A brand that sells online wants a folding toy quadcopter with a camera for beginners. They fly it at home and in gardens on calm, dry days at 0 to 40 °C, watch the picture on a phone, and carry it in a jacket pocket. It travels by parcel post in a thin box. A unit that arrives broken, or is grounded by one cracked rotor blade, comes back as a return, so owners must be able to replace a blade themselves.

The buyer supplies the 2.4 GHz handset. The phone connects by WiFi. Charging is by a USB micro-B cable. Clip-on rotor guards will come in the same box. The owner aims the camera by hand before take-off. The craft must stand level on a table, and its arms must stay open in flight without tools or loose parts. Planned volume is 200,000 a year.

| Need | Target or limit |
|---|---|
| Hovering time on a charge | at least 0.11 h (6.6 min) |
| Take-off mass | at most 120 g |
| Folded size | at most 145 × 95 × 60 mm |
| Width over turning rotors | at most 310 mm |
| Recharge by USB | at most 2.5 h |
| Camera aim | level to straight down |
| Control and video range, open air | at least 70 m |
| Blocked rotor | drive cut within 0.5 s |
| Blade replacement | one small screwdriver |
| Drop in its box | 1 m, nothing broken or loose |
| Standards | EN 71 and ASTM F963; UN 38.3 for the battery |

**Design reasoning**

**Lift and flying time**

1. *Loads.* The piece estimates reach 111 g, so each rotor carries 28 gf in hover. At full throttle I allow 39 gf, or 0.4 N, per rotor. The hard cases are a parcel drop and a hand catching an arm. I take 10 N at a rotor, about 70 mm from its hinge.

2. *Large geared rotors.* Ideal hover power is inversely proportional to rotor diameter. At 28 gf a 110 mm rotor needs 0.94 W, and a 55 mm rotor straight on a motor needs 1.9 W. The flying time cannot bear that doubling. I take 110 mm rotors on centres 164 mm across and 120 mm lengthwise, which gives 274 mm over the tips.

3. *Motor and ratio.* A 7 × 20 mm coreless motor (55,000 rpm at 3.7 V, 0.63 mN m/A) drives through 4:1 at about 80%.
   - Hover needs 1.6 A: 0.63 × 1.6 × 4 × 0.8 = 3.2 mN m, at about 6,900 rpm. That is the whole continuous rating. By estimate the weight lies 4 mm behind the rotors' centre, so the rear motors need about 1.7 A and go a little over it. Before release the weight must move forward to the rotors' centre, and the motor needs a higher continuous rating.
   - Full throttle needs 2.1 A, or 4.2 mN m, so it is for bursts only.

**Folding four rotors into a pocket**

4. *Two storeys of arms.* Folded front and rear arms overlap along the flank. Side by side at one height, the 17.5 mm pods would widen the pack from 82 to about 117 mm. So the rear arms sit 22 mm lower and fold beneath the front ones. The front arm's underside steps up near its hinge, and the rear rotor parks there. The owner folds the legs first, then the front arms, then the rear arms.

5. *Motors lie along the arms.* An upright motor with shaft and walls needs a pod about 27 mm high (20 + 5 + 2). Built upward, that makes the pack 62 mm high. Hung downward, the folded front pod strikes the tail. A lying motor with a crown wheel fits in 17.5 mm.

6. *Hinged blades.* A rigid 110 mm rotor, turned lengthwise on a folded front arm, would make the pack about 164 mm long. Each blade therefore turns on a 2.2 mm pin, 92° each way, and spin opens it. A blade of about 0.43 g pulls outward with 0.00043 × 0.029 × 838² = 9 N at 8,000 rpm. Hub and cap support the pin at both ends. One screw frees both blades.

**Arms that stay open**

7. *Three body mouldings.* Two shells would capture only one of the two hinge levels. A deck between them gives each level a floor and a roof, and also roofs the battery tunnel.

8. *Hinge.* A hollow 5.6 mm trunnion turns in a socket above, and a 4.6 mm pin enters from below. The motor leads pass through the trunnion, so they twist rather than bend.

9. *Detent.* A tongue 14 × 6.5 × 1.7 mm, about 8 N/mm at its wedge, stays bent by 0.35 mm and presses the arm onto its stop. I expect it to leave the stop at 40 mN m, against 10 mN m from a stalled rotor. Passing the wedge bends it 0.8 mm, at about 27 MPa.

10. *Standing.* Fixed front legs would run into the folded rear arms, so the front legs fold and latch. Two ribs under the tail carry the rear.

**Camera, battery and current**

11. *Camera.* A drum turns between two cheeks. A 1 mm O-ring in each 0.85 mm gap gives the friction. The lens bezel meets a stop at level and at straight down.

12. *Battery.* One 3.7 V, 750 mAh cell holds 2.78 Wh. At 21.1 W and 85% use it lasts 0.112 h; a 600 mAh cell would last only about 0.09 h. It sits in a cartridge with its own charger and protection board, which slides in from the tail. The tunnel has no spare width or height, so the cell is 52 mm long and the cartridge stands 11 mm out of the tail. The lower shell's floor runs on beneath it and holds its catch. A key keeps an upturned cartridge off the contacts.

13. *Current.* The cell can give 25 × 0.75 = 18.8 A, and the controller holds the motors to 12 A. Two AWG 24 leads per pole then carry 6 A each, on 6.5 A plug contacts. The battery's one leaf per pole carries all 12 A, so its heating is to be tested. A blocked motor draws about 5 A. The controller stops all rotors after 0.3 s above 3.5 A in one motor, or above 11 A in all.

**Making it**

A craft has 51 mouldings, or 10.2 million a year, so I injection mould them. That asks for even walls near 1 mm, 1° of draft outside and 0.6° on ribs.

| Pieces | Material and process | What it asks of the shape |
|---|---|---|
| Shells, deck, covers, hubs, caps, legs, camera, button, grille, battery lid | ABS, moulded | features along one draw; the front arm covers also need slides for the leg's cross holes and catch |
| Arms | ABS, moulded | one slide, for the guard slot |
| Battery tray | ABS, moulded | two slides, for the lid's hooks |
| Blades | PP, moulded | edges about 0.8 mm, so that they fill, and rounded for fingers |
| Pinion; crown wheel | PA6; acetal, moulded | gates clear of the teeth |
| Lenses | PC, moulded | gates on the edges, not the clear faces |
| Rotor shaft | stainless 304, headed from wire | collar small enough for one blow |
| Contacts | phosphor bronze, stamped and plated | leaves side by side on a carrier |
| Boards; pads | FR4; die-cut foam | plain outlines |

*Bought:* motors, bronze bushes, cell, camera module, switch, antenna, LEDs, O-rings, plugs and 35 tapping screws.

*Leads:* each motor has an AWG 26 pair. The rear pairs lie in deck grooves above the battery. The video antenna lies across the nose, clear of the cell.

**Order of assembly**

1. Press pinions on motors, wheels on shafts, and bushes into caps and covers.
2. Into each upturned arm put cap, shaft and motor. Lay the leads in through the knuckle's slit and screw on the cover.
3. Press on the hub, lay in the blades and screw on their cap. Front arms then get their legs.
4. Fit contacts, antenna and camera in the lower shell. Tape the WiFi board beneath it and add the belly cover.
5. With the deck on its back, set in the rear arms and screw on the lower shell.
6. Turn it over and drive the last two screws down into the lower shell. Fit the flight board, front arms, nose and tail light, and plug in the leads.
7. Close the upper shell, which already carries button and status lens, with four screws from below, and slide in the battery.

*Service:* the owner changes blades and battery. The hubs are pressed on, so a worn gear wheel or shaft means a whole new arm.

**Check against the brief**

| Target | Verdict |
|---|---|
| Hover 0.11 h | to be tested; at 111 g and 21.1 W, 2.78 Wh × 0.85 ÷ 21.1 W = 0.112 h. That is barely enough and brings the motors to their continuous 1.6 A in hover, and the rear ones to about 1.7 A, so balance and motor must change first; the time, also with the cell at 0 °C, and the motors' heat at 40 °C, are still to be tested |
| Mass 120 g | to be tested; piece estimates reach 111 g, so weigh the first craft |
| Folded 145 × 95 × 60 mm | met: 139 × 82 × 52 mm |
| Width 310 mm | met: 274 mm |
| Recharge 2.5 h | to be tested; at 0.29 A the cell would take 2.6 h before the charge tapers, so the charger is set to 0.4 A: 0.75 Ah ÷ 0.4 A = 1.9 h before the taper |
| Camera aim | met: 0 to 90° |
| Range 70 m | to be tested |
| Blocked rotor 0.5 s | to be tested; set to 0.3 s, but at part throttle a blocked motor may stay under 3.5 A, so the controller's limit must follow the throttle |
| Blade replacement | met: one cross-head screw per rotor |
| Boxed drop | to be tested, with stronger hinges |
| Standards | to be tested |
| Volume of 200,000 a year | processes suit it; not costed |
| Stands level | met: leg soles and tail ribs end at one height |
| Arms stay open in flight | to be tested; 40 mN m expected against 10 mN m while new, so test it also after warm storage, as the bent tongue creeps |
| Clip-on rotor guards | open: each pod has a slot for one, but the guards aren't in the model yet, and their weight must be worked out against the 9 gf of spare lift near empty |

Weak spots, of which the first two stay open:

- *Hinges.* 10 N at a pod brings them close to the yield of ABS by estimate. That shows no sure margin for a catch or a drop, and they don't take a hand's full force. Pins and trunnions need thicker walls or a tougher plastic.
- *Lift near empty.* I estimate 120 gf in all, which leaves very little climb at 111 g. Those last 9 gf must also steer it, and with the weight 4 mm behind the rotors' centre the rear pair already gives 59 of its 60 gf. That may end a flight early, and 1 gf is too little to steer with. The new motor must therefore also lift more, and the lift near empty is to be measured.
- *Gears.* The mesh is not shimmed, so its backlash varies from arm to arm.
- *Water and dust.* Nothing is sealed, and the motor vents are open. It is for dry days only.

design.py (build123d, millimetres) builds the pieces and their assembly, and ends with product, the parts list, where each made piece names the folder of its shop programs. Its other words: bodies: what moves as one, the first standing still; joins: how the copies of a body hold; joints: a tree, each at 0 in the pose drawn; after: joints that move first; holds_by: the pair that keeps a setting, or hand, or load; stops: copies that meet at the end of a range; couples: gears, screws, belts and cables; followers: pushed along until they touch; cables: drawn only; order: each copy with the way it comes from, and how far; show: about six seconds of the product at work; comes_out: pulls right out; bends: pressed aside as the other moves; limbs: a latch, tab or flap that bends as part of its piece; yearly: how many are made in a year; spec: the ratings, loads, sizes and flows of such a product; drives: what moves each axis; tools: tool points with their payload; balances: it walks, flies, swims or balances; tolerances: datums, sizes and fits that matter, by piece. Part 1 of 3:

FILE: design.py
"""Folding toy camera quadcopter. The nose points to -y; left is the aircraft's own, at +x."""
import math
from collections import namedtuple
from functools import cache

from build123d import *


# Moulding
WALL = 1
DRAFT, RIB_DRAFT = 1.0, 0.6
GAP, CEMENT = 0.1, 0.04  # play between mouldings that locate each other, and in a cemented seat

# Cross-head tapping screws and their bosses
Screw = namedtuple("Screw", "d pilot depth clear boss head sunk")
SMALL, LARGE = Screw(1.4, 1.1, 4.6, 1.6, 3.0, 2.7, 2.5), Screw(1.7, 1.35, 5.6, 1.9, 3.6, 3.2, None)

# Body: outlines are the half at +x, from the nose back
FRONT_SEAM, REAR_SEAM, RAMP = 32, 24.3, (-11.5, -2)  # top of the deck, and where it slopes from the one to the other
HOOD_PLAN = [(15.6, -64), (24.8, -53.5), (26.1, -40), (26.3, -19.5), (17.7, -9.5)]
BACK_PLAN = [(14.9, -29), (19.4, -12.5), (18.1, 23), (16.4, 31), (10, 34), (8.6, 46.3)]
CROWN = [(-66, 40.6), (-53, 43.9), (-40, 45.5), (-24, 46.3), (-8, 46.5), (10, 46.3), (30, 45.3), (50, 43.4)]  # y, height on the centre line
CROWN_RADIUS, BACK_STEP, EDGE_RADIUS = 110, 0.7, (0.9, 0.6)  # the blends of the hood and of the back
ARM_SLOT = (-39.7, -11.2, 41.2)  # from y, to y, up to z
SCOOP_X, SCOOP_Y, SCOOP_TOP, SCOOP_SLOT, SCOOP_EDGE = (23.7, 27.4), (-55.5, -46.5), 38.3, 1.5, 0.9
BUTTON_Y, BUTTON_D, BUTTON_TOP, BUTTON_GAP, BUTTON_BEVEL, BUTTON_STROKE = -18.4, 9.4, 46.8, 0.3, 0.5, 0.45
BUTTON_PEGS, PEG_D = [(2.2, -33), (-2.2, -33)], 1.5  # the button's tab is cemented on these
BUTTON_TAB_Z, TAB_WIDTH, TAB_FOOT, STEM_D, BUTTON_ROOF = 43.7, 3, 3.5, 1.8, 1.3  # under the button
SYMBOL_R, SYMBOL_LINE, SYMBOL_DEPTH = 3.1, 0.8, 0.3
CHEVRONS, CHEVRON = (-1.7, 1.6, 4.9), (3.2, 1.9)
STATUS_PAD_Z, STATUS_PLATE = 45.6, (6, 12, 1.3)
DECK_NOSE = [(15.6, -62.3), (17.4, -58.7), (23.5, -57.1)]
SILL = (-64, -64.6, 33.3)  # the bowed lip under the grille: y at its ends and in the middle, top
HULL_HALF, EAR_X, EAR_Y, TAIL_Y = 15.3, 23.6, (38, 44), 57.5
EAR_TOP, EAR_SKIRT = 19.6, 17.6
DECK_WINDOWS = [(0, -42, 13, 12), (0, 9, 17, 20), (0, 37, 12, 14)]  # x, y, width, length: cable ways
RAIL, RAIL_DEPTH = [(13.1, -37), (13.55, -8), (13.55, TAIL_Y - WALL / 2)], 4  # the middle line of a rib under the deck
DECK_LIP, GRILLE_RIB = [(16.4, 1), (17.5, 1), (16.8, 21), (15.7, 21)], (6, 12)  # on the deck
HULL_PLAN = [(12.8, -58.5), (14.6, -56.7), (15.4, -8), (15.4, 41)]
FLOOR_Z = 8.2  # underside of the lower shell
CHIN = [(-58.5, 24), (-55.5, 16), (-43, FLOOR_Z)]  # y, z of its creases
CHIN_CORNER = [(14.5, -57, 24), (8.6, -55.5, 16), (14.3, -35, FLOOR_Z)]
FOOT_AT, FOOT = (11, 41), (2, 6)  # tail feet
HOOD_SCREW, BACK_SCREW, HULL_SCREW = (21.5, -45), (9.5, 25), (10, -42)
TOWER_TOP = 33  # the back screws sit in towers of the deck
BELLY_PLAN, BELLY_Z = [(9.5, -30), (13.5, -27), (13.5, 11), (8, 17.5)], 2.6
BELLY_SCREWS = [(9.7, -25.3), (-9.7, -25.3), (0, 14)]
BELLY_VENT, BELLY_VENTS, BELLY_VENT_PITCH = (14, 1.2), 7, 3.2
RIBBON_SLOT = (0, -24.5, 14, 6)  # in the floor
TAB_GUARD = [(7, 68.3), (7.6, 74.3), (12, 74.3), (15.5, TAIL_Y)]  # the floor runs on past the battery's tab on both sides

# Nose and lights
GRILLE_Y, GRILLE_HALF, GRILLE_BACK, GRILLE_TOP = -63, 15.5, -53.2, 39
GRILLE_SLOTS, GRILLE_PITCH, GRILLE_SLOT, GRILLE_WALL = 3, 1.8, 0.7, 1.4
EYE_X, EYE_Y, EYE_Z, EYE_OUTER, PILLAR = 20, -57, 35.5, 23.4, (1.5, 2.2)
LENS_D, LENS_SEAT, LENS_RIM, LENS_TOP, LENS_DISH = 4.6, 1.1, 1.5, 2.8, 0.5
LED_D, LED_FLANGE, LED_LENGTH, LED_LEADS, LED_COLLAR = 3, 3.8, 5.2, 4, 1.6
TAIL_LED_Y, TAIL_LED_Z = 44.2, 28.5

# Arms. An arm's own zero is on its rotor's axis, under the cover; its hinge lies at x = -reach, y = offset
Arm = namedtuple("Arm", "hinge z sweep reach offset half top neck step crease ramp holes bevel pip fold")
# half, top: half width and height at root and tip; neck: z from and to; step, crease: along the arm from the hinge; ramp: from the crease back to the neck; holes: y of the rows of vents
# pip: where the detent lies; fold: degrees to the flank
FRONT = Arm(hinge=(21, -25.5), z=27.5, sweep=-26, reach=70, offset=4.3, half=(5.7, 5.2), top=(13.5, 12.6), neck=(4.75, 11.7),
            step=(14.4, 18.2), crease=15.8, ramp=13.5, holes=(-2.1, 2.1), bevel=None, pip=-64, fold=117)
REAR = Arm(hinge=(19.7, 48.5), z=5.5, sweep=5, reach=63, offset=6, half=(5.0, 4.9), top=(13.3, 12.6), neck=(3.95, 11.5),
           step=(11.5, 14.6), crease=14.3, ramp=6, holes=(-0.7, 2.3), bevel=(2.6, 1.5), pip=185, fold=93)
CREASE_SKEW, KNUCKLE_R, FLARE, HEEL, ARM_EDGE = 30, 5, 11, -0.85, 0.5
TRUNNION_D, TRUNNION_BORE, TRUNNION_H, HINGE_PLAY, PIVOT_PLAY = 5.6, 3.2, 1.8, 0.1, 0.2  # the play of the arms, and of blades and camera
PIVOT_PIN, PIN_CORE, LEAD_IN = 4.6, 2.2, 0.3  # the hollow pin is long enough for an arm to stand on it
KNUCKLE_LIFT, SPIGOT = 0.25, (5.6, 2)  # the detent lifts the knuckle against its socket; the cover's plug in it: length from the hinge, height
SOCKET_WALL, SOCKET_SLOT = 1.4, 240  # the trunnion's ring; its slot for the leads points this way, aside of the load
GUSSETS, GUSSET_REACH = (115, 150, 185), 14  # ribs from a front socket to the roof
FRONT_STOP, REAR_STOP, POST_SPIGOT = (-8.5, 5, 2, 2.5), -6.8, 0.7  # what the heel meets: a rib (aside, length, width, height), and the tail's screw post
# Detent: a wedge on a tongue of 8 N/mm sits in a groove of the knuckle. With a friction of 0.3 the arm leaves its stop at 40 N mm and is free at 80
TONGUE, TONGUE_T, TONGUE_SLOT, TONGUE_TIP = (14, 6.5), 1.7, 0.75, 3.45
FLANK, WEDGE_TOP, WEDGE_BEND, WEDGE_BITE = 55, 0.5, 0.35, 0.45  # how far the seated tongue is bent, and how much further to let go
GROOVE_LEAD = 1  # degrees that each groove lies past the arm's stop, so that the wedge presses the arm home
LEAD_D, LEAD_SLIT, LEAD_WAY = 0.9, (1.2, 100), 2.2  # the motors' AWG 26 twin leads; the knuckle's slit that they are laid in by: width, way; slots for both
LEAD_GROOVE, LEAD_GRIP = ((14.3, 42.4), 190, 9), 0.1  # it holds a rear pair above the battery: start, way and length; how much it pinches
VENT_D, VENT_FIRST, VENT_PITCH, VENTS = 1.9, 13, 4.5, range(4)
COVER_VENTS = (-1.5, 1.5)  # y of the rows in the cover
POD_R, POD_SHOULDER, POD_RING, POD_TOP, POD_MOUTH, POD_LIP = 8.75, 13.7, 15.4, 17.5, 6, 15.9
POD_CROWN_R, POD_THROAT = 7.7, 6.6  # the upper ring, outside and inside
POD_BOSS_Y, POD_BOSS, POD_BOSS_STEP = 9.8, (4.2, 2.8), 7.5
POD_NOSE = (10, 1.3)  # the rib on its tip: out to x, width
GUARD_NOTCH = (6.9, 7.6, 9.4)  # from x, from z, to z: a rotor guard clips in here
COVER_SCREW, COVER_RIB = (-35, 0), (-4, 3.5, 1.2)  # just behind the motor; x where the cover's two ribs end, their top and thickness

# Drive: the motor lies along the arm under the vents
MOTOR_D, MOTOR_L, MOTOR_SHAFT, MOTOR_SHAFT_L, MOTOR_X, MOTOR_Z = 7, 20, 1, 5, -9, 6.2
SADDLES, CRADLE_TOP, MOTOR_GRIP = (-10.7, -24.2), 4.4, 0.04  # the cover's cradles keep the can in the arm's saddles, so much under its size
JAWS, JAW_GRIP = [-VENT_FIRST - (k + 0.5) * VENT_PITCH for k in (0, 1)], 0.08  # between the vents, ribs on the springy side walls grip the can against turning, so much a side
# The mesh runs free 0.14 deeper than drawn, and keeps a contact ratio over 1 when 0.15 shallower
MODULE, PINION_TEETH, WHEEL_TEETH, PRESSURE_ANGLE, SHIFT, BACKLASH = 0.4, 8, 32, 20, 0.3, 0.16
WHEEL_ADDENDUM, TIP_CLEARANCE = 0.9 * MODULE, 0.2
RATIO = WHEEL_TEETH / PINION_TEETH
PINION_X, PINION_COLLAR = -8.2, 0.8
PINION_FACE = MOTOR_X + MOTOR_SHAFT_L - PINION_X - PINION_COLLAR  # it is pressed on until the shaft's end meets the flat anvil
WHEEL_RIM, WHEEL_TOP, WHEEL_HUB, SPOKES = (6.2, 6.9), 9.6, 3.4, 6
SHAFT_D, SHAFT_TIP, SHAFT_Z, SHAFT_L = 1.5, 1.4, 2.1, 17  # the hub's knurl is rolled on the thinner tip, so that it passes the upper bush
COLLAR_D, COLLAR_H = 2.5, 0.6  # the wheel is pressed down to it; a push on the rotor goes through it into the lower bush
BUSH_PRESS, PINION_PRESS, KNURLED = 0.04, 0.05, 0.02  # interference: of the bushes, which are also shut in; on the motor's smooth shaft; under the knurls
END_FLOAT = (0.2, 0.02)  # under the collar and above the wheel, which is drawn where the thrust holds it
BUSH_D, BUSH_L, BUSH_Z, BUSH_PLAY = 4, 2, (2.3, 13.1), 0.05
COLLAR_Z = BUSH_Z[0] + BUSH_L + END_FLOAT[0]
CAP_FLOOR, CAP_RING = 16, (2.2, 3.1, 16.5)  # the bearing cap's dish, and the ring on it round the hub: radii, top
CAP_FLAT = 0.45  # its flange is flat so deep, so that the gate's stub clears the pod's throat

# Rotor, in heights of the arm
HUB_Z, HUB_PLATE, CAP_Z, CAP_TOP = 16.4, (19.4, 20.6), 22.6, 24.5
HUB_BAR, HUB_CORNER, HUB_BOSS, HUB_RIB = (21.5, 7.5), 3, 3.8, 1.2
BLADE_PIVOT, BLADE_ROOT, BLADE_ROOT_T, BLADE_Z = 7, 5.4, 1.7, 21.6
BLADE_PIN, BLADE_FOLD = 2.2, 92
# From the pivot; y and z of the leading edge, then of the trailing edge; camber; thickness in the middle and at the edges
BLADE = [(4.2, 2.9, 0, -2.9, -0.2, 0, 1.9, 1.4), (6.6, 5.0, 0.4, -4.6, -2.1, 0.2, 1.5, 0.9), (9, 5.8, 0.6, -5.9, -3.3, 0.4, 1.3, 0.8),
         (11.5, 5.9, 0.7, -6.5, -3.8, 0.5, 1.2, 0.8), (24, 5.1, 0.3, -5.5, -3.1, 0.5, 1.1, 0.8), (36, 4.2, -0.3, -4.5, -2.5, 0.4, 1, 0.8),
         (48, 3.3, -0.8, -3.5, -2.0, 0.3, 0.9, 0.8)]  # thick enough near the edges to fill
BLADE_NOSE = 0.7  # both edges are rounded over this much of the chord
BLADE_SPANS = BLADE[:4], BLADE[3:]  # the shank, and the blade from its widest chord
BLADE_BOSS, BLADE_HEEL = 9.6, 2.3  # the root's end is flat, so that the gate's stub swings clear of the hub

# Legs
LEG_WIDTH, LEG_T, LEG_PIVOT, LEG_LEAN = 7, 3, (1.8, -3.7), 15
LEG_RANGE = (0, 75.5)  # from its shoulder's stop to lying under the arm
# A tapered finger behind the leg latches it open with a wedge: about 100 N mm fold it, 12 N on the sole
FINGER_X, FINGER_L, FINGER_T, FINGER_WEDGE, FINGER_BEND, LEG_BEVEL = (-7.8, -2.8), 9.7, (1.6, 1), 1.2, (0.1, 0.55), 0.5  # it ends above the folded rear arm; it is bent so far when latched and when passing
FORK_R, FORK_T = 2.2, (3, 1)  # the lug that takes the thread, and the other

# Camera
CAMERA_Y, CAMERA_Z, CAMERA_TILT = -50, 20.5, 55
DRUM_R, DRUM_HALF, DRUM_EDGE, BEZEL_D, BEZEL_REACH, CAMERA_PIN = 7.5, 6, 2, 7.6, 8, 4
CHEEK_X, CHEEK_HALF, CAMERA_LIP = 6.85, 4, 13.2  # the cheeks squeeze the O-rings; the lip is the stop looking down
SENSOR, SENSOR_AT, BARREL_D = (8, 2.4), 0.5, 5.5  # the camera module
CAMERA_PEG, RIBBON = (-2.6, 3.9), (6, 0.2)

# Battery
BATTERY, BATTERY_Y, BATTERY_Z = (27.8, 72.5, 12), -4, 9.4
END_STOP, OVERTRAVEL = (10.5, 4, 5), 0.3  # the ribs that its nose meets: x, length, height; how far it goes in past the latch
KEY = (1.8, 3)  # length and height of the nose on the right stop, which keeps an upturned battery off the contacts
CELL, CELL_Y, TAPE = (25, 52, 7.5), 37.5, 1
HOOKS, HOOK, BARB = (9.3, 67), (3, 8.5), 0.6
LATCH_Y, LATCH_WIDTH, LATCH_T, LATCH_ROOM, CATCH_Y, CATCH = (57, 77), 10, 1.6, 1.4, 70.5, (4, 2.2, 1)  # about 5 N at its tab free it
ENTRY, LAMP_AT, LAMP_HOLE = 0.7, (-11, 4.2), 1.5  # chamfers on its nose and on the tunnel's mouth; the charging lamp shows through the lid
CHARGE_BOARD, CHARGE_BOARD_Y, CHARGE_CORNER = (25.4, 9.8, 1), 2.4, 1
BOARD_RIBS, BOARD_FENCE, FENCE_H = (-8.6, 0), (-9, 4), 1.3
GRIP_WIDTH, TAPE_Y, NOTCH_Z = 18, 35, 1.8
USB_SOCKET, CELL_PAD = (8.2, 3.2), 1.6  # opening for a USB micro-B plug; where the cell's leads meet the board
CONTACT_X, CONTACT_Z, CONTACT_WIDTH, CONTACT_T = 5, 12, 3.6, 0.3
CONTACT_TAIL, CONTACT_FOOT, CONTACT_LEG, CONTACT_TIP, CONTACT_BEND, CONTACT_R = 5, 13.5, 6, 1.4, 60, 0.9
CONTACT_PRESS = 0.6  # the leaf is drawn free, this far into its land: it presses with 1.4 N, and reaches 0.6 of yield at 1.4 deep
CONTACT_EYE, EYE_D = (0.8, -3.8), 0.8  # two leads are soldered in each leaf before it is fitted

# Boards
BOARD, BOARD_Y, BOARD_Z, BOARD_CORNER = (28, 56, 0.8), -11, 35.2, 2
BOARD_SCREWS = [(11.5, -22.8), (11.5, 14.3)]
MOTOR_SOCKET_X, MOTOR_SOCKET_Y, MOTOR_SOCKET, MOTOR_PITCH = 10.3, (-36, 9.5), (5.8, 5.2, 2.4), 2.2
SUPPLY_SOCKET_Y, SUPPLY_SOCKET, SUPPLY_PITCH, SUPPLY_PLUG = -34.6, (12, 7.6, 2), 2, (9, 2)  # the plug's width, and how far it stands out
LIGHT_SOCKET, TAIL_SOCKET, CAMERA_SOCKET = (6.1, -24.2), (5.5, 14.3), (0, -24.2)
SOCKET_PITCH, SOCKET_H = 1.25, 5.2
BAROMETER, FOAM, FOAM_HOLE, FOAM_SQUEEZE, PAD_CORNER = (-9.3, -15.5), (9.4, 9.4, 2), 3.3, 0.5, 1
WIFI_BOARD, WIFI_Y, WIFI_TAPE = (22, 30, 0.8), -7.5, (16, 20)
ANTENNA, ANTENNA_AT, ANTENNA_SEAT, ANTENNA_PLUG = (2.6, 24), (0, -38, 11.5), 7, (4.5, 4.8)  # it lies in the nose, 45 from the cell; x of its two seats; its socket
WIFI_PAD, WIFI_PITCH, WIFI_WAY = (9.6, -13), 1.7, (4, 6.4)  # the way in the floor lets the plug through
SWITCH_H, SWITCH_TRAVEL = 4.3, 0.25

MIN_Z = (Align.CENTER, Align.CENTER, Align.MIN)
MAX_Z = (Align.CENTER, Align.CENTER, Align.MAX)
CUT, KEEP = Mode.SUBTRACT, Mode.INTERSECT


def sin(degrees):
    return math.sin(math.radians(degrees))


def cos(degrees):
    return math.cos(math.radians(degrees))


def tan(degrees):
    return math.tan(math.radians(degrees))


def whole(half):
    """A symmetric outline from its half at +x."""
    return [*half, *[(-x, y) for x, y in reversed(half)]]


def pairs(*places):
    return [(side * x, y) for x, y in places for side in (1, -1)]


def corners(x0, x1, y0, y1):
    return [(x0, y0), (x1, y0), (x1, y1), (x0, y1)]


def around(x, y, width, length):
    return corners(x - width / 2, x + width / 2, y - length / 2, y + length / 2)


def outline(points, inset=0):
    with BuildSketch() as sketch:
        Polygon(*points, align=None)
        if inset:
            offset(amount=-inset, kind=Kind.INTERSECTION)
    return sketch.sketch


def prism(shape, z0, z1, taper=DRAFT):
    """An outline (points or a sketch) at z0, drawn to z1 and narrowing on the way."""
    way = math.copysign(1, z1 - z0)
    with BuildPart() as body:
        with BuildSketch(Plane.XY.offset(z0)):
            add(outline(shape) if isinstance(shape, list) else shape)
        extrude(amount=abs(z1 - z0), dir=(0, 0, way))
        if taper:
            draft(body.faces().filter_by(lambda face: abs(face.normal_at().Z) < 0.5), Plane((0, 0, z0), z_dir=(0, 0, way)), taper)
    return body.part


def rib(points, root, tip):
    """A rib that has this outline at its tip and grows toward its root."""
    return prism(points, tip, root, -RIB_DRAFT)


def posts(places, root, tip, d):
    """Round posts, or the pins that core them, d across at the tip."""
    with BuildPart() as body:
        with Locations(*[Location((x, y, tip), (0 if root > tip else 180, 0, 0)) for x, y in places]):
            Cone(d / 2, d / 2 + abs(root - tip) * tan(RIB_DRAFT), abs(root - tip), align=MIN_Z)
    return body.part


def pins(places, z0, z1, d):
    with BuildPart() as body:
        with Locations(*[(x, y, (z0 + z1) / 2) for x, y in places]):
            Cylinder(d / 2, abs(z1 - z0))
    return body.part


def pilots(places, mouth, way, screw):
    """Cored holes for tapping screws, up (1) or down (-1) from their mouths."""
    return posts(places, mouth, mouth + way * screw.depth, screw.pilot - screw.depth * tan(RIB_DRAFT))


def sunk_holes(places, face):
    """Countersunk holes up through one wall from its underside."""
    mouth, clear = SMALL.sunk / 2, SMALL.clear / 2
    hole = turned([(0, 0), (mouth, 0), (clear, mouth - clear), (clear, WALL), (0, WALL)])
    return [Pos(x, y, face) * hole for x, y in places]


def block(x0, x1, y0, y1, z0, z1):
    return prism(corners(x0, x1, y0, y1), z0, z1, 0)


def across(plane, points, half=100, way=None):
    """A profile on a plane, drawn out to both sides."""
    with BuildPart() as body:
        with BuildSketch(plane):
            Polygon(*points, align=None)
        extrude(amount=half, both=True, dir=way)
    return body.part


def turned(points):
    """A profile of (radius, z), revolved."""
    with BuildPart() as body:
        with BuildSketch(Plane.XZ):
            Polygon(*points, align=None)
        revolve()
    return body.part


def rod(start, way, length, d):
    with BuildPart() as body:
        with BuildSketch(Plane(start, z_dir=way)):
            Circle(d / 2)
        extrude(amount=length)
    return body.part


def flipped(shape, plane=Plane.YZ):
    with BuildPart() as body:
        add(shape)
        mirror(about=plane, mode=Mode.REPLACE)
    return body.part


def twice(shape):
    """A feature at +x, and its mirror image."""
    return [shape, flipped(shape)]


def hand(arm, side):
    """1 for the arms that are drawn, -1 for their mirror images."""
    return side if arm is FRONT else -side


def arm_place(arm, side):
    turn = arm.sweep if side > 0 else 180 - arm.sweep
    return Location((side * arm.hinge[0], arm.hinge[1], arm.z), (0, 0, turn)) * Pos(arm.reach, -hand(arm, side) * arm.offset)


def by_hinge(arm, along, aside):
    """Where a point beside an open arm's hinge lies in the body, at +x."""
    at = (arm_place(arm, 1) * Pos(along - arm.reach, hand(arm, 1) * (arm.offset + aside))).position
    return at.X, at.Y


# ---- Body

def below_seam(drop=0):
    """All that lies under the deck's top, or so much lower."""
    shift = drop * math.tan(math.atan2(FRONT_SEAM - REAR_SEAM, RAMP[1] - RAMP[0]) / 2)
    return across(Plane.YZ, [(-120, -40), (120, -40), (120, REAR_SEAM - drop), (RAMP[1] - shift, REAR_SEAM - drop),
                             (RAMP[0] - shift, FRONT_SEAM - drop), (-120, FRONT_SEAM - drop)])


@cache
def below_crown(lift):
    """All that lies under the doubly curved top of the body."""
    half = 32
    sag = CROWN_RADIUS - math.sqrt(CROWN_RADIUS ** 2 - half ** 2)
    with BuildPart() as crown:
        for y, z in CROWN:
            with BuildSketch(Plane.XZ.offset(-y)):
                with BuildLine():
                    arc = ThreePointArc((-half, z + lift - sag), (0, z + lift), (half, z + lift - sag))
                    Polyline(arc @ 1, (half, 15), (-half, 15), arc @ 0)
                make_face()
        loft()
    return crown.part


def dome(inset=0, under=0):
    """The hood and the raised back as one solid; with an inset, the room inside."""
    with BuildPart() as body:
        for plan, seam, lift, edge in zip((HOOD_PLAN, BACK_PLAN), (FRONT_SEAM, REAR_SEAM), (0, BACK_STEP), EDGE_RADIUS):
            part = prism(outline(whole(plan), inset - 3 * tan(DRAFT)), seam - 3, 55) & below_crown(lift - inset)
            if not inset:
                part = part.solid().fillet(edge, part.faces().sort_by(Axis.Z)[-1].edges())
            add(part)
    return body.part


def shell_notches():
    """Ways for the nose grille, the front arms, the scoop's air and the tail light; all are open to the rim."""
    slot_x = sum(SCOOP_X) / 2
    return [prism(corners(-30, SCOOP_X[0] - GAP, -70, GRILLE_BACK + GAP), FRONT_SEAM - 1, GRILLE_TOP),
            *twice(prism(corners(17, 32, *ARM_SLOT[:2]), FRONT_SEAM - 1, ARM_SLOT[2])),
            prism(corners(slot_x - SCOOP_SLOT / 2, slot_x + SCOOP_SLOT / 2, SCOOP_Y[0] - 1, SCOOP_Y[1] - 1.5), FRONT_SEAM - 1, SCOOP_TOP - WALL),
            prism(corners(22, slot_x, GRILLE_BACK + 1.5, SCOOP_Y[1] - 1.5), FRONT_SEAM - 1, SCOOP_TOP - WALL),
            prism(around(0, TAIL_LED_Y + 2, LED_D + 3 * GAP, 4), REAR_SEAM - 1, TAIL_LED_Z + LED_D / 2 + GAP)]


def chevrons(inset=0):
    width, length = CHEVRON
    with BuildSketch() as marks:
        with Locations(*[(0, y) for y in CHEVRONS]):
            add(outline([(-width / 2, -length / 2), (width / 2, -length / 2), (0, length / 2)], inset))
    return marks.sketch


def socket_rim(arm):
    return arm.z + arm.neck[1] + GAP / 2


def trunnion_socket(arm, roof):
    """The ring that an arm's trunnion turns in, with a lead-in and a slot for the leads."""
    rim, bore, place = socket_rim(arm), (TRUNNION_D + HINGE_PLAY) / 2, Location((*arm.hinge, 0), (0, 0, SOCKET_SLOT))
    room = turned([(0, rim), (bore + LEAD_IN, rim), (bore, rim + LEAD_IN), (bore, rim + TRUNNION_H), (bore - GAP, roof), (0, roof)])
    slot = prism(corners(0, 6, -LEAD_WAY / 2, LEAD_WAY / 2), roof, rim, -RIB_DRAFT)
    return posts([arm.hinge], roof, rim, 2 * (bore + SOCKET_WALL)) - place * room - place * slot


def gussets(roof):
    """They spread a front socket's load into the roof."""
    rim, start = socket_rim(FRONT), TRUNNION_D / 2 + WALL / 2
    side_view = across(Plane.XZ, [(0, rim), (KNUCKLE_R + WALL, rim), (GUSSET_REACH, roof - 3), (GUSSET_REACH, roof), (0, roof)])
    gusset = rib(corners(start, GUSSET_REACH + 1, -WALL / 2, WALL / 2), roof, rim) & side_view
    return [Location((*FRONT.hinge, 0), (0, 0, way)) * gusset for way in GUSSETS]


def scoop():
    with BuildPart() as body:
        add(prism(corners(*SCOOP_X, *SCOOP_Y), FRONT_SEAM, SCOOP_TOP))
        fillet(body.faces().sort_by(Axis.Z)[-1].edges().filter_by(Axis.Y), SCOOP_EDGE)
    return body.part


BOARD_TOP = BOARD_Z + BOARD[2]


@cache
def make_upper_shell():
    mid_wall, roof = dome(WALL / 2), 47
    hole, foam_top = BUTTON_D / 2 + BUTTON_GAP, BOARD_TOP + FOAM[2] - FOAM_SQUEEZE
    with BuildPart() as shell:
        add(dome())
        add(scoop())
        add(dome(WALL), mode=CUT)
        add(below_seam(), mode=CUT)
        add(shell_notches(), mode=CUT)
        # Sockets of the front hinges and screw bosses
        for feature in (trunnion_socket(FRONT, roof), *gussets(roof)):
            add(twice(feature & mid_wall))
        add(posts(pairs(HOOD_SCREW), roof, FRONT_SEAM, LARGE.boss) & mid_wall)
        add(posts(pairs(BACK_SCREW), roof, TOWER_TOP, LARGE.boss) & mid_wall)
        add(pilots(pairs(HOOD_SCREW), FRONT_SEAM, 1, LARGE), mode=CUT)
        add(pilots(pairs(BACK_SCREW), TOWER_TOP, 1, LARGE), mode=CUT)
        # A tube shuts the hole in the barometer's foam, so that the air comes through the foam
        add((posts([BAROMETER], roof, foam_top, FOAM_HOLE + 2 * WALL) - posts([BAROMETER], foam_top, roof, FOAM_HOLE - 2 * GAP)) & mid_wall)
        # Seats of the button's tab and the status lens
        add(prism(around(0, BUTTON_PEGS[0][1], 8, TAB_FOOT), BUTTON_TAB_Z + WALL, roof, 0) & mid_wall)
        add(pins(BUTTON_PEGS, BUTTON_TAB_Z - 0.4, BUTTON_TAB_Z + WALL, PEG_D))
        add(prism(around(0, CHEVRONS[1], STATUS_PLATE[0] + 1, STATUS_PLATE[1] + 1), STATUS_PAD_Z, STATUS_PAD_Z + WALL, 0))
        bevel = BUTTON_TOP + BUTTON_GAP - BUTTON_BEVEL
        add(Pos(0, BUTTON_Y) * turned([(0, BUTTON_TAB_Z), (hole, BUTTON_TAB_Z), (hole, bevel), (hole + 2 * BUTTON_BEVEL, bevel + 2 * BUTTON_BEVEL), (0, roof + 2)]), mode=CUT)
        extrude(Pos(Z=STATUS_PAD_Z) * chevrons(), amount=3, mode=CUT)
    return shell.part


def at_hinge(arm, face, turn=0):
    return Location((*arm.hinge, face), (0, 0, arm.sweep + hand(arm, 1) * turn))


def wedge(start, end, top, height, past=0):
    """A ridge along x with the detent's flanks, from its top downward; past carries the flanks on above it."""
    half = lambda down: WEDGE_TOP / 2 + down / tan(FLANK)
    return across(Plane.YZ.offset((start + end) / 2), whole([(half(height), top - height), (half(-past), top + past)]), (end - start) / 2)


WEDGE_H, PIN_H = KNUCKLE_LIFT + WEDGE_BEND + WEDGE_BITE, KNUCKLE_LIFT + WALL + SPIGOT[1] + LEAD_IN


def detent(arm, face):
    """The slot round the springy tongue under an arm's knuckle, and the hollow in the pivot pin; then the pin and the tongue's wedge."""
    (length, width), place, r = TONGUE, at_hinge(arm, face, arm.pip), PIVOT_PIN / 2
    root, half = TONGUE_TIP + length, width / 2
    slot = block(TONGUE_TIP - TONGUE_SLOT, root, -half - TONGUE_SLOT, half + TONGUE_SLOT, -3, 0) - block(TONGUE_TIP, root, -half, half, -3, 0)
    hollow = posts([(0, 0)], -TONGUE_T, PIN_H - WALL, PIN_CORE)
    pin = turned([(0, 0), (r + LEAD_IN, 0), (r, LEAD_IN), (r, PIN_H - LEAD_IN), (r - LEAD_IN, PIN_H), (0, PIN_H)])
    both = lambda *shapes: [side for shape in shapes for side in twice(place * shape)]
    return both(slot, hollow), both(pin, wedge(TONGUE_TIP, KNUCKLE_R, WEDGE_H, WEDGE_H))


def hinge_pad():
    """The deck is thicker from a front pivot to the screw at its tongue's root."""
    half = TONGUE[1] / 2 + TONGUE_SLOT + WALL
    with BuildPart() as pad:
        add(block(0, FRONT.hinge[1] - HOOD_SCREW[1] + LARGE.boss / 2, -half, half - WALL / 2, -TONGUE_T, -WALL / 2))
        add(block(-half, TONGUE_TIP, -half, half, -TONGUE_T, -WALL / 2))
    return at_hinge(FRONT, FRONT_SEAM, FRONT.pip) * pad.part


def front_stop():
    aside, length, width, height = FRONT_STOP
    face = HEEL - 0.05
    return at_hinge(FRONT, FRONT_SEAM) * rib(corners(face - length, face, aside - width / 2, aside + width / 2), 0, height)


TAIL_POST = by_hinge(REAR, HEEL - LARGE.boss / 2 - 0.04, REAR_STOP)


def ear_roof(drop=0):
    """All that lies under the tail's top, which slopes down over the ears, or so much lower."""
    slope = math.atan2(REAR_SEAM - EAR_TOP, EAR_X - HULL_HALF)
    edge = (HULL_HALF - drop * math.tan(slope / 2), REAR_SEAM - drop)
    return across(Plane.XZ, whole([(edge[0] + 12, 0), (edge[0] + 12, edge[1] - 12 * math.tan(slope)), edge]))


EAR_PLAN = [(HULL_HALF, EAR_Y[0]), (EAR_X, EAR_Y[1]), (EAR_X, TAIL_Y)]
BATTERY_TOP = BATTERY_Z + BATTERY[2]
HULL_FLOOR = FLOOR_Z + WALL
TAIL_FLOOR, POST_FOOT = HULL_FLOOR - TONGUE_T, HULL_FLOOR - POST_SPIGOT


def ear_room(inset):
    """The room under the ears; it is open toward the nose."""
    with BuildPart() as room:
        add(prism(outline(whole(EAR_PLAN), inset), EAR_SKIRT, REAR_SEAM, RIB_DRAFT))
        add(prism(corners(-HULL_HALF - 0.3, HULL_HALF + 0.3, 30, EAR_Y[1]), EAR_SKIRT, REAR_SEAM, RIB_DRAFT))
        add(ear_roof(inset), mode=KEEP)
    return room.part


TUNNEL_TOP = BATTERY_TOP + 2 * GAP


def battery_mouth():
    """Its top and sides are chamfered."""
    half, start, end = BATTERY[0] / 2 + 3 * GAP, TAIL_Y - ENTRY, TAIL_Y + ENTRY
    side_view = across(Plane.YZ, [(start - 2, 0), (end, 0), (end, TUNNEL_TOP + 2 * ENTRY), (start, TUNNEL_TOP), (start - 2, TUNNEL_TOP)])
    return prism(whole([(half, start - 1), (half, start), (half + 2 * ENTRY, end)]), EAR_SKIRT - 1, REAR_SEAM) & side_view


def lead_groove():
    """Two ribs lead a rear motor's pair from its socket to the window, and the room between them."""
    (start, way, length), half, low, high = LEAD_GROOVE, LEAD_D - LEAD_GRIP / 2, TUNNEL_TOP, REAR_SEAM - WALL
    place = Location((*start, 0), (0, 0, way)) * Pos(length / 2)
    ribs = whole([(half + WALL / 2, low), (half + WALL, low + WALL / 2), (half + WALL, high + WALL / 2)])
    room = whole([(half + 2 * GAP, low), (half, low + LEAD_IN), (half, high)])
    return place * across(Plane.YZ, ribs, length / 2) & ear_roof(WALL / 2), place * across(Plane.YZ, room, length / 2) & ear_roof(WALL)


def rear_socket():
    """The ring stays inside the ear; a wall ties it to the tail's screw post."""
    (x, y), rim = REAR.hinge, socket_rim(REAR)
    inner = x - (TRUNNION_D + HINGE_PLAY) / 2 - SOCKET_WALL / 2
    tie = rib(corners(inner - SOCKET_WALL, inner, y - LEAD_WAY / 2, TAIL_POST[1]), REAR_SEAM, rim)
    return (trunnion_socket(REAR, REAR_SEAM) + tie) & prism(outline(whole(EAR_PLAN), GAP), rim, REAR_SEAM, RIB_DRAFT) & ear_roof(WALL / 2)


def sill():
    ends, middle, top = SILL
    half, back = DECK_NOSE[0][0], GRILLE_Y - GAP
    with BuildPart() as lip:
        with BuildSketch(Plane.XY.offset(FRONT_SEAM - WALL)):
            with BuildLine():
                bow = ThreePointArc((-half, ends), (0, middle), (half, ends))
                Polyline(bow @ 1, (half, back), (-half, back), bow @ 0)
            make_face()
        extrude(amount=top - FRONT_SEAM + WALL)
        fillet(lip.faces().sort_by(Axis.Z)[-1].edges().sort_by(Axis.Y)[0], 0.6)
        add(block(-half, half, back, DECK_NOSE[0][1], FRONT_SEAM - WALL, FRONT_SEAM))
    return lip.part


@cache
def make_hinge_deck():
    """The floor of the upper shell and the roof of the battery's tunnel, with the ears over the rear hinges."""
    plan = whole([*DECK_NOSE, *HOOD_PLAN[1:4], (BACK_PLAN[1][0], RAMP[0]), *BACK_PLAN[2:4], (HULL_HALF, 33), (HULL_HALF, EAR_Y[0] + 0.5)])
    (slot, pivot), (groove_ribs, groove) = detent(FRONT, FRONT_SEAM), lead_groove()
    with BuildPart() as deck:
        add(prism(whole(EAR_PLAN), EAR_SKIRT, REAR_SEAM + 1, RIB_DRAFT) & ear_roof())
        add(ear_room(WALL), mode=CUT)
        add((prism(plan, 20, 35, 0) & below_seam()) - below_seam(WALL))
        add(block(SCOOP_X[0] - 1, SCOOP_X[1], *SCOOP_Y, FRONT_SEAM - WALL, FRONT_SEAM))
        add(sill())
        # Rails that enter the lower shell, stiffen the ramp and guide the battery from the mouth on; the grooves of the rear motors' leads
        rail = rib([(x + side * WALL / 2, y) for side in (1, -1) for x, y in RAIL[::side]], FRONT_SEAM, TUNNEL_TOP)
        add(twice((rail & below_seam(WALL / 2)) - below_seam(WALL + RAIL_DEPTH)))
        add(twice(groove_ribs))
        add([*twice(groove), battery_mouth()], mode=CUT)
        for window in DECK_WINDOWS:
            with BuildSketch(Plane.XY.offset(20)):
                with Locations(window[:2]):
                    RectangleRounded(*window[2:], 2)
            extrude(amount=15, mode=CUT)
        # Hinges
        add(twice(hinge_pad()))
        add(pivot)
        add(slot, mode=CUT)
        add(twice(front_stop()))
        add(twice(rear_socket()))
        add(posts(pairs(TAIL_POST), REAR_SEAM, POST_FOOT, LARGE.boss) & ear_roof(WALL / 2))
        add(pilots(pairs(TAIL_POST), POST_FOOT, 1, LARGE), mode=CUT)
        # Pillars beside the grille, and ribs behind it
        add(twice(rib(corners(GRILLE_HALF + 2 * GAP, GRILLE_HALF + PILLAR[0], EYE_Y - PILLAR[1], EYE_Y - 2 * GAP), FRONT_SEAM, GRILLE_TOP - GAP)))
        add(twice(block(*GRILLE_RIB, GRILLE_BACK + GAP, GRILLE_BACK + GAP + WALL, FRONT_SEAM, FRONT_SEAM + 1.5)))
        # Upper halves of the camera's bearings
        add(twice(rib(corners(CHEEK_X, CHEEK_X + WALL, CAMERA_Y - CHEEK_HALF, CAMERA_Y + CHEEK_HALF), FRONT_SEAM - WALL, CAMERA_Z)))
        add(rod((-10, CAMERA_Y, CAMERA_Z), (1, 0, 0), 20, CAMERA_PIN + PIVOT_PLAY), mode=CUT)
        # Lips that enter the upper shell; the tail light's seat
        add(twice(prism(DECK_LIP, REAR_SEAM, REAR_SEAM + 1.2, 0)))
        add(rib(around(0, TAIL_LED_Y + 2.3, LED_D - 0.2, 2.2), REAR_SEAM, TAIL_LED_Z - 1.1))
        add(rod((0, TAIL_LED_Y, TAIL_LED_Z), (0, 1, 0), 5, LED_D + CEMENT), mode=CUT)
        # Board posts and screw towers
        for place, root in zip(BOARD_SCREWS, (FRONT_SEAM, REAR_SEAM)):
            add(posts(pairs(place), root, BOARD_Z, SMALL.boss))
        add(pilots(pairs(*BOARD_SCREWS), BOARD_Z, -1, SMALL), mode=CUT)
        add(posts(pairs(BACK_SCREW), REAR_SEAM, TOWER_TOP, LARGE.boss + 2 * WALL))
        add(posts(pairs(BACK_SCREW), REAR_SEAM - WALL, TOWER_TOP - WALL, LARGE.boss), mode=CUT)
        add(pins(pairs(BACK_SCREW, HOOD_SCREW, HULL_SCREW), FRONT_SEAM - TONGUE_T, TOWER_TOP, LARGE.clear), mode=CUT)
    return deck.part


def hull(inset=0):
    """The lower shell's outside, with the facets of its chin; with an inset, the room inside."""
    creases = [Plane((0, *a), z_dir=(0, b[1] - a[1], a[0] - b[0])) for a, b in zip(CHIN, CHIN[1:])]
    a, b, c = map(Vector, CHIN_CORNER)
    normal = (b - a).cross(c - a)
    facets = [*creases, Plane(a, z_dir=normal), Plane((-a.X, a.Y, a.Z), z_dir=(-normal.X, normal.Y, normal.Z))]
    with BuildPart() as body:
        add(prism(outline(whole(HULL_PLAN), inset), FRONT_SEAM, FLOOR_Z + inset))
        for facet in facets:
            split(bisect_by=facet.offset(-inset), keep=Keep.BOTTOM)
    return body.part


def camera_bay():
    return prism(corners(-CHEEK_X + 0.04, CHEEK_X - 0.04, -62, CAMERA_Y + BEZEL_D / 2), CAMERA_Z + BEZEL_D / 2, 5, -RIB_DRAFT)


def hull_tail():
    """The side walls end ahead of the rear hinges."""
    end = EAR_Y[0] - 2 * GAP
    return across(Plane.YZ, [(end, HULL_FLOOR), (80, HULL_FLOOR), (80, 40), (end - 1, 40)])


def tail_floor():
    """The thick floor under the rear hinges; its end is chamfered for the battery, and guards the battery's tab."""
    with BuildPart() as floor:
        add(prism(whole([(HULL_HALF - 1, EAR_Y[0] - 0.6), *EAR_PLAN[1:], *TAB_GUARD[::-1]]), TAIL_FLOOR, HULL_FLOOR, 0))
        chamfer(floor.faces().sort_by(Axis.Z)[-1].edges().filter_by(Axis.X).filter_by(lambda edge: edge.center().Y > TAIL_Y + GAP), ENTRY)
    return floor.part


CONTACT_REACH = CONTACT_FOOT + CONTACT_LEG * cos(CONTACT_BEND) - (CONTACT_R + CONTACT_T) * (1 / cos(CONTACT_BEND / 2) - 1)  # from its screw to its crest
CONTACT_Y = BATTERY_Y + CHARGE_BOARD_Y + CONTACT_PRESS - CONTACT_REACH


@cache
def make_lower_shell():
    slot, pivot = detent(REAR, HULL_FLOOR)
    inside = hull(WALL / 2)
    with BuildPart() as shell:
        add(hull() & below_seam(WALL))
        add(hull(WALL), mode=CUT)
        add(hull_tail(), mode=CUT)
        add(tail_floor())
        # Cheeks of the camera's bay, with the lip that stops it
        add(rib(corners(-CHEEK_X - WALL, CHEEK_X + WALL, -60, CAMERA_Y + BEZEL_D / 2 + WALL + 0.2), FLOOR_Z, CAMERA_Z) & inside)
        add(prism(corners(-CHEEK_X + 0.1, CHEEK_X - 0.1, CAMERA_Y, CAMERA_Y + 8), CAMERA_LIP, CAMERA_Z + 1, -RIB_DRAFT), mode=CUT)
        add(camera_bay(), mode=CUT)
        add(rod((-10, CAMERA_Y, CAMERA_Z), (1, 0, 0), 20, CAMERA_PIN + PIVOT_PLAY), mode=CUT)
        # Rear hinges and tail feet
        add(pivot)
        add(slot, mode=CUT)
        add(twice(rib(around(*FOOT_AT, *FOOT), FLOOR_Z, 0)))
        # Screw bosses, and ways for the screwdriver
        add(posts(pairs(HULL_SCREW), FLOOR_Z, FRONT_SEAM - WALL, LARGE.boss) & inside)
        add(pilots(pairs(HULL_SCREW), FRONT_SEAM - WALL, -1, LARGE), mode=CUT)
        add(posts(BELLY_SCREWS, FLOOR_Z, BELLY_Z + WALL, SMALL.boss))
        add(pilots(BELLY_SCREWS, BELLY_Z + WALL, 1, SMALL), mode=CUT)
        add(pins(pairs(TAIL_POST), POST_FOOT, HULL_FLOOR, LARGE.boss + 1.5 * GAP), mode=CUT)
        add(pins(pairs(TAIL_POST), TAIL_FLOOR, HULL_FLOOR, LARGE.clear), mode=CUT)
        add(pins(pairs(BACK_SCREW), FLOOR_Z, HULL_FLOOR, LARGE.head + 0.8), mode=CUT)
        # Seats of the contacts, each in a fork that keeps it straight; the battery's end stops; its catch; cable ways
        add(posts(pairs((CONTACT_X, CONTACT_Y)), HULL_FLOOR, CONTACT_Z, CONTACT_WIDTH))
        add(pilots(pairs((CONTACT_X, CONTACT_Y)), CONTACT_Z, -1, SMALL), mode=CUT)
        for x in (CONTACT_X - CONTACT_WIDTH / 2 - GAP - WALL, CONTACT_X + CONTACT_WIDTH / 2 + GAP):
            add(twice(rib(corners(x, x + WALL, CONTACT_Y - 4, CONTACT_Y - 2), HULL_FLOOR, CONTACT_Z + 1)))
        x, length, height = END_STOP
        stop = BATTERY_Y - OVERTRAVEL
        add(twice(rib(corners(x, x + WALL, stop - length, stop - 0.05), HULL_FLOOR, BATTERY_Z + height)))
        add(rib(corners(-x - WALL, -x, stop - WALL, BATTERY_Y + KEY[0]), HULL_FLOOR, BATTERY_Z + KEY[1]))
        face, half = BATTERY_Y + CATCH_Y, CATCH[0] / 2 + 4 * GAP
        add(block(-half, half, face - CATCH[1] - OVERTRAVEL, face + 0.03, TAIL_FLOOR, HULL_FLOOR), mode=CUT)
        add(prism(around(*RIBBON_SLOT), FLOOR_Z, HULL_FLOOR, 0), mode=CUT)
        add(prism(around(*WIFI_PAD, *WIFI_WAY), FLOOR_Z, HULL_FLOOR, 0), mode=CUT)
        # Seats of the antenna
        seat = rib(around(ANTENNA_SEAT, ANTENNA_AT[1], WALL, ANTENNA[0] + 2 * WALL), HULL_FLOOR, ANTENNA_AT[2])
        add(twice(seat - rod(ANTENNA_AT, (1, 0, 0), ANTENNA[1] / 2, ANTENNA[0] + CEMENT)))
    return shell.part


def make_belly_cover():
    """A vented tray under the WiFi board."""
    with BuildPart() as cover:
        add(prism(whole(BELLY_PLAN), FLOOR_Z, BELLY_Z, 3))
        fillet(cover.faces().sort_by(Axis.Z)[0].edges(), 1)
        add(prism(outline(whole(BELLY_PLAN), WALL), FLOOR_Z, BELLY_Z + WALL, 3), mode=CUT)
        with BuildSketch(Plane.XY.offset(BELLY_Z)):
            with Locations((0, WIFI_Y)), GridLocations(0, BELLY_VENT_PITCH, 1, BELLY_VENTS):
                SlotOverall(*BELLY_VENT)
        extrude(amount=WALL, mode=CUT)
        add(sunk_holes(BELLY_SCREWS, BELLY_Z), mode=CUT)
    return cover.part


def grille_box(inset=0):
    """The grille and its two eye blocks, drawn from the back along z; it stands in the body turned to face forward. With an inset, the room inside."""
    low, high, wall = FRONT_SEAM + inset, GRILLE_TOP - GAP - inset, inset * GRILLE_WALL / WALL
    with BuildPart() as body:
        for half, face in ((EYE_OUTER, EYE_Y), (GRILLE_HALF, GRILLE_Y)):
            add(prism(corners(wall - half, half - wall, low, high), 0, GRILLE_BACK - face - wall, RIB_DRAFT))
    return body.part


def make_nose_grille():
    face = GRILLE_BACK - EYE_Y
    eyes = pairs((EYE_X, EYE_Z))
    with BuildPart() as grille:
        add(grille_box())
        add(grille_box(WALL), mode=CUT)
        with BuildSketch(Plane.XY.offset(GRILLE_BACK - GRILLE_Y)):
            with Locations((0, (FRONT_SEAM + GRILLE_TOP - GAP) / 2)), GridLocations(0, GRILLE_PITCH, 1, GRILLE_SLOTS):
                Rectangle(2 * (GRILLE_HALF - GRILLE_WALL - 0.2), GRILLE_SLOT)
        extrude(amount=-GRILLE_WALL, mode=CUT)
        add(twice(prism(corners(EYE_X - 2.8, EYE_OUTER - 0.5, FRONT_SEAM + 0.5, GRILLE_TOP - 0.6), 0, face - 0.5, -RIB_DRAFT)))
        add(posts(eyes, 0, -LED_COLLAR, LED_D + 2 * WALL + 0.2))
        add(pins(eyes, face - LENS_SEAT, face, LENS_D + CEMENT), mode=CUT)
        add(posts(eyes, -LED_COLLAR, face, LED_D + CEMENT), mode=CUT)
        with Locations(*[(x, y, face) for x, y in eyes]):
            Cone(LENS_D / 2, LENS_D / 2 + LENS_DISH, LENS_DISH, align=MAX_Z, mode=CUT)
    return grille.part


def make_light_lens():
    with BuildPart() as lens:
        with BuildSketch(Plane.XZ):
            with BuildLine():
                Polyline((0, LENS_TOP), (0, 0), (LENS_D / 2, 0), (LENS_D / 2, LENS_RIM))
                TangentArc((0, LENS_TOP), (LENS_D / 2, LENS_RIM), tangent=(1, 0))
            make_face()
        revolve()
    return lens.part


def make_status_lens():
    """Its three prisms fill the chevrons and bring up the light of the flight board's lamp."""
    with BuildPart() as lens:
        with BuildSketch(Plane.XY.offset(STATUS_PAD_Z)):
            with Locations((0, CHEVRONS[1])):
                RectangleRounded(*STATUS_PLATE[:2], 1)
        extrude(amount=-STATUS_PLATE[2])
        extrude(Pos(Z=STATUS_PAD_Z) * chevrons(GAP / 2), amount=1.5)
    return lens.part


def make_power_button():
    switch_top = BOARD_TOP + SWITCH_H
    with BuildPart() as button:
        add(posts([(0, BUTTON_Y)], BUTTON_TAB_Z, BUTTON_TOP, BUTTON_D - 0.1))
        fillet(button.edges().sort_by(Axis.Z)[-1], 0.4)
        add(posts([(0, BUTTON_Y)], BUTTON_TAB_Z, BUTTON_TOP - BUTTON_ROOF, BUTTON_D - 2 * WALL), mode=CUT)
        # The sunk power symbol
        with BuildSketch(Plane.XY.offset(BUTTON_TOP)):
            with Locations((0, BUTTON_Y)):
                Circle(SYMBOL_R)
                Circle(SYMBOL_R - SYMBOL_LINE, mode=CUT)
                Rectangle(3.5 * SYMBOL_LINE, SYMBOL_R + 1, align=(Align.CENTER, Align.MIN), mode=CUT)
                Rectangle(SYMBOL_LINE, SYMBOL_R + 0.3, align=(Align.CENTER, Align.MIN))
        extrude(amount=-SYMBOL_DEPTH, mode=CUT)
        # Stem and springy tab
        add(posts([(0, BUTTON_Y)], BUTTON_TOP - 1, switch_top + 2 * GAP, STEM_D))
        with BuildSketch(Plane.XY.offset(BUTTON_TAB_Z)):
            Polygon(*corners(-TAB_WIDTH / 2, TAB_WIDTH / 2, BUTTON_PEGS[0][1], BUTTON_Y - BUTTON_D / 2 + 0.7), align=None)
            with Locations((0, BUTTON_PEGS[0][1])):
                SlotCenterToCenter(2 * BUTTON_PEGS[0][0], TAB_FOOT)
            with Locations(*BUTTON_PEGS):
                Circle((PEG_D + CEMENT) / 2, mode=CUT)
        extrude(amount=WALL)
    return button.part


# ---- Arms

def arm_plan(arm, inset=0):
    """The beam seen from above: it flares into the knuckle on the side that it folds to, and ends in a square heel."""
    root, tip = arm.half
    hinge = Vector(-arm.reach, arm.offset)
    heel = math.degrees(math.acos(HEEL / KNUCKLE_R))
    with BuildSketch() as plan:
        with BuildLine():
            knuckle = CenterArc(hinge, KNUCKLE_R, 75, 285 - heel)
            Polyline(knuckle @ 1, (HEEL - arm.reach, -root), (FLARE - arm.reach, -root), (0, -tip), (0, tip), (FLARE - arm.reach, root), knuckle @ 0)
        make_face()
        if inset:
            offset(amount=-inset, kind=Kind.INTERSECTION)
    return plan.sketch


def below_arm(arm, lift=0):
    """All that lies under an arm's underside, which steps up to the neck, or so much higher."""
    start, end = (u - arm.reach for u in arm.step)
    shift = lift * math.tan(math.atan2(arm.neck[0], end - start) / 2)
    return across(Plane.XZ, [(-120, -40), (60, -40), (60, lift), (end + shift, lift), (start + shift, arm.neck[0] + lift), (-120, arm.neck[0] + lift)])


def beam(arm, inset=0):
    """The beam's outside; with an inset, the room inside."""
    root, tip = (z - inset for z in arm.top)
    crease, neck = arm.crease - arm.reach, arm.neck[1] - inset
    with BuildPart() as body:
        add(prism(arm_plan(arm, inset), 0, 16))
        add(across(Plane.XZ, [(2 * crease, 2 * root - tip), (-crease, 2 * tip - root), (-crease, 20), (2 * crease, 20)]), mode=CUT)
        add(across(Plane.XZ, [(-120, neck), (crease - arm.ramp, neck), (crease + arm.ramp, 2 * root - neck), (crease + arm.ramp, 20), (-120, 20)],
                   20, (sin(CREASE_SKEW), cos(CREASE_SKEW), 0)), mode=CUT)
        if arm.bevel:
            (wide, deep), edge = arm.bevel, -arm.half[0]
            split(bisect_by=Plane((0, edge + wide, arm.top[1]), z_dir=(0, -deep, wide)).offset(-inset), keep=Keep.BOTTOM)
        if not inset:
            fillet(body.edges().filter_by(lambda edge: edge.length > arm.reach / 2 and edge.center().Z > arm.neck[1] - 2), ARM_EDGE)
    return body.part

def pod(inset=0):
    """The gear pod with its two rings; with an inset, the room inside and the mouth."""
    r = POD_R - inset
    shoulder = r - POD_SHOULDER * tan(DRAFT)
    if inset:
        return turned([(0, 0), (r, 0), (shoulder, POD_SHOULDER - 0.5), (shoulder - 0.3, POD_RING - 1.1), (POD_THROAT + 0.1, POD_RING - 0.8), (POD_THROAT, POD_LIP),
                       (POD_MOUTH, POD_LIP), (POD_MOUTH, POD_TOP), (0, POD_TOP)])
    return turned([(0, 0), (r, 0), (shoulder, POD_SHOULDER), (shoulder - 0.25, POD_SHOULDER + 0.15), (shoulder - 0.3, POD_RING - 0.3), (shoulder - 0.6, POD_RING),
                   (POD_CROWN_R, POD_RING), (POD_CROWN_R - 0.15, POD_TOP - 0.5), (POD_CROWN_R - 0.6, POD_TOP), (0, POD_TOP)])


POD_SCREWS = [(0, POD_BOSS_Y), (0, -POD_BOSS_Y)]


def vents(rows, places):
    return [(-VENT_FIRST - k * VENT_PITCH, y) for k in places for y in rows]


def motor_room(lift=0):
    return rod((MOTOR_X, 0, MOTOR_Z + lift), (-1, 0, 0), MOTOR_L, MOTOR_D)


def lead_slit(arm):
    """A motor's leads, with their plug on, are laid into the trunnion through it."""
    width, way = LEAD_SLIT
    return Location((-arm.reach, arm.offset, 0), (0, 0, way)) * prism(corners(0, KNUCKLE_R + 1, -width / 2, width / 2), arm.neck[1] + TRUNNION_H, arm.neck[0], -RIB_DRAFT)


def guard_notch():
    x, low, high = GUARD_NOTCH
    return block(x, 12, -7, 7, low, high) - block(x, 12, -0.75, 0.75, low, high)


@cache
def arm_moulding(arm):
    hinge, screw = [(-arm.reach, arm.offset)], [COVER_SCREW]
    inside = beam(arm, WALL / 2)
    with BuildPart() as body:
        add(beam(arm))
        add(pod())
        add(posts(POD_SCREWS, 0, POD_BOSS_STEP, POD_BOSS[0]))
        for post in posts(POD_SCREWS, POD_BOSS_STEP, POD_SHOULDER - 0.5, POD_BOSS[1]).solids():
            add(post.fillet(ARM_EDGE, post.edges().group_by(Axis.Z)[-1]))
        add(rib(corners(POD_R - 0.8, POD_NOSE[0], -POD_NOSE[1] / 2, POD_NOSE[1] / 2), 0, 12))
        add(beam(arm, WALL), mode=CUT)
        add(pod(WALL), mode=CUT)
        add(below_arm(arm, WALL), mode=CUT)
        add(guard_notch(), mode=CUT)
        add(pins(vents(arm.holes, VENTS), 9, 15, VENT_D), mode=CUT)
        # Hollow trunnion
        top = arm.neck[1] + TRUNNION_H
        add(Pos(*hinge[0]) * turned([(0, arm.neck[1]), (TRUNNION_D / 2, arm.neck[1]), (TRUNNION_D / 2, top - 0.3), (TRUNNION_D / 2 - 0.3, top), (0, top)]))
        add(pins(hinge, arm.neck[1] - 2, top, TRUNNION_BORE), mode=CUT)
        add(lead_slit(arm), mode=CUT)
        # A cross wall, notched for the leads, that the cover's plug bears on
        x, foot = SPIGOT[0] + GAP + WALL / 2 - arm.reach, arm.neck[0] + WALL + GAP
        add((rib(around(x, 0, WALL, 24), 14, foot) & inside) - rib(around(x, arm.offset - LEAD_WAY / 2, 3, LEAD_WAY), foot, foot + SPIGOT[1] + 1.5))
        # Saddles, jaws and end stops of the motor, and screw bosses
        for x in SADDLES:
            add((rib(around(x, 0, WALL, 14), 14, MOTOR_Z + 0.5) & inside) - motor_room())
        for x in JAWS:
            jaw = rib(corners(x - WALL / 2, x + WALL / 2, MOTOR_D / 2 - JAW_GRIP, 7), 14, MOTOR_Z - 1)
            add([jaw & inside, flipped(jaw, Plane.XZ) & inside])
        for x in (MOTOR_X + GAP + WALL / 2, MOTOR_X - MOTOR_L - 2 * GAP - WALL / 2):
            add(rib(around(x, 0, WALL, 14), 14, MOTOR_Z + 2.5) & inside)
        add(posts(screw, 14, WALL, SMALL.boss) & inside)
        add(pilots([*screw, *POD_SCREWS], WALL, 1, SMALL), mode=CUT)
    return body.part


def fork_lugs():
    """y from and to of the lug that takes the thread, and of the thin one that the screw draws against the leg."""
    return (LEG_T / 2, LEG_T / 2 + FORK_T[0]), (-LEG_T / 2 - FORK_T[1], -LEG_T / 2)


def fork_holes():
    x, z = LEG_PIVOT
    face = Plane((x, fork_lugs()[1][0], z), z_dir=(0, 1, 0)).location
    return rod((x, 0, z), (0, 1, 0), 6, SMALL.pilot), face * sunk_holes([(0, 0)], 0)[0] + rod(face.position, (0, -1, 0), 4, SMALL.sunk)


FINGER_Y = LEG_T / 2 + GAP / 2


def leg_finger():
    """It hangs behind the leg; the wedge on its tip bears on the bevel of the leg's inner edge."""
    (x0, x1), (root, tip), (seated, passing) = FINGER_X, FINGER_T, FINGER_BEND
    face = LEG_T / 2 - passing
    aside = LEG_WIDTH / 2 - (LEG_BEVEL - passing + seated) / tan(FLANK)
    edge = lambda z: (LEG_PIVOT[0] - aside / cos(LEG_LEAN) + (z - LEG_PIVOT[1]) * tan(LEG_LEAN), z)
    low, high = -FINGER_L, FINGER_WEDGE - FINGER_L
    with BuildPart() as finger:
        with BuildSketch(Plane.XZ.offset(-face)):
            Polygon((x0, low), edge(low), edge(high), (x0, high), align=None)
        extrude(amount=FINGER_Y - face, dir=(0, 1, 0), taper=FLANK - 90)
        add(across(Plane.YZ, [(FINGER_Y, 0), (FINGER_Y + root, 0), (FINGER_Y + tip, low), (FINGER_Y, low)]))
        add(prism(corners(x0, x1, 0, 5), 0, low, RIB_DRAFT), mode=KEEP)
    return finger.part
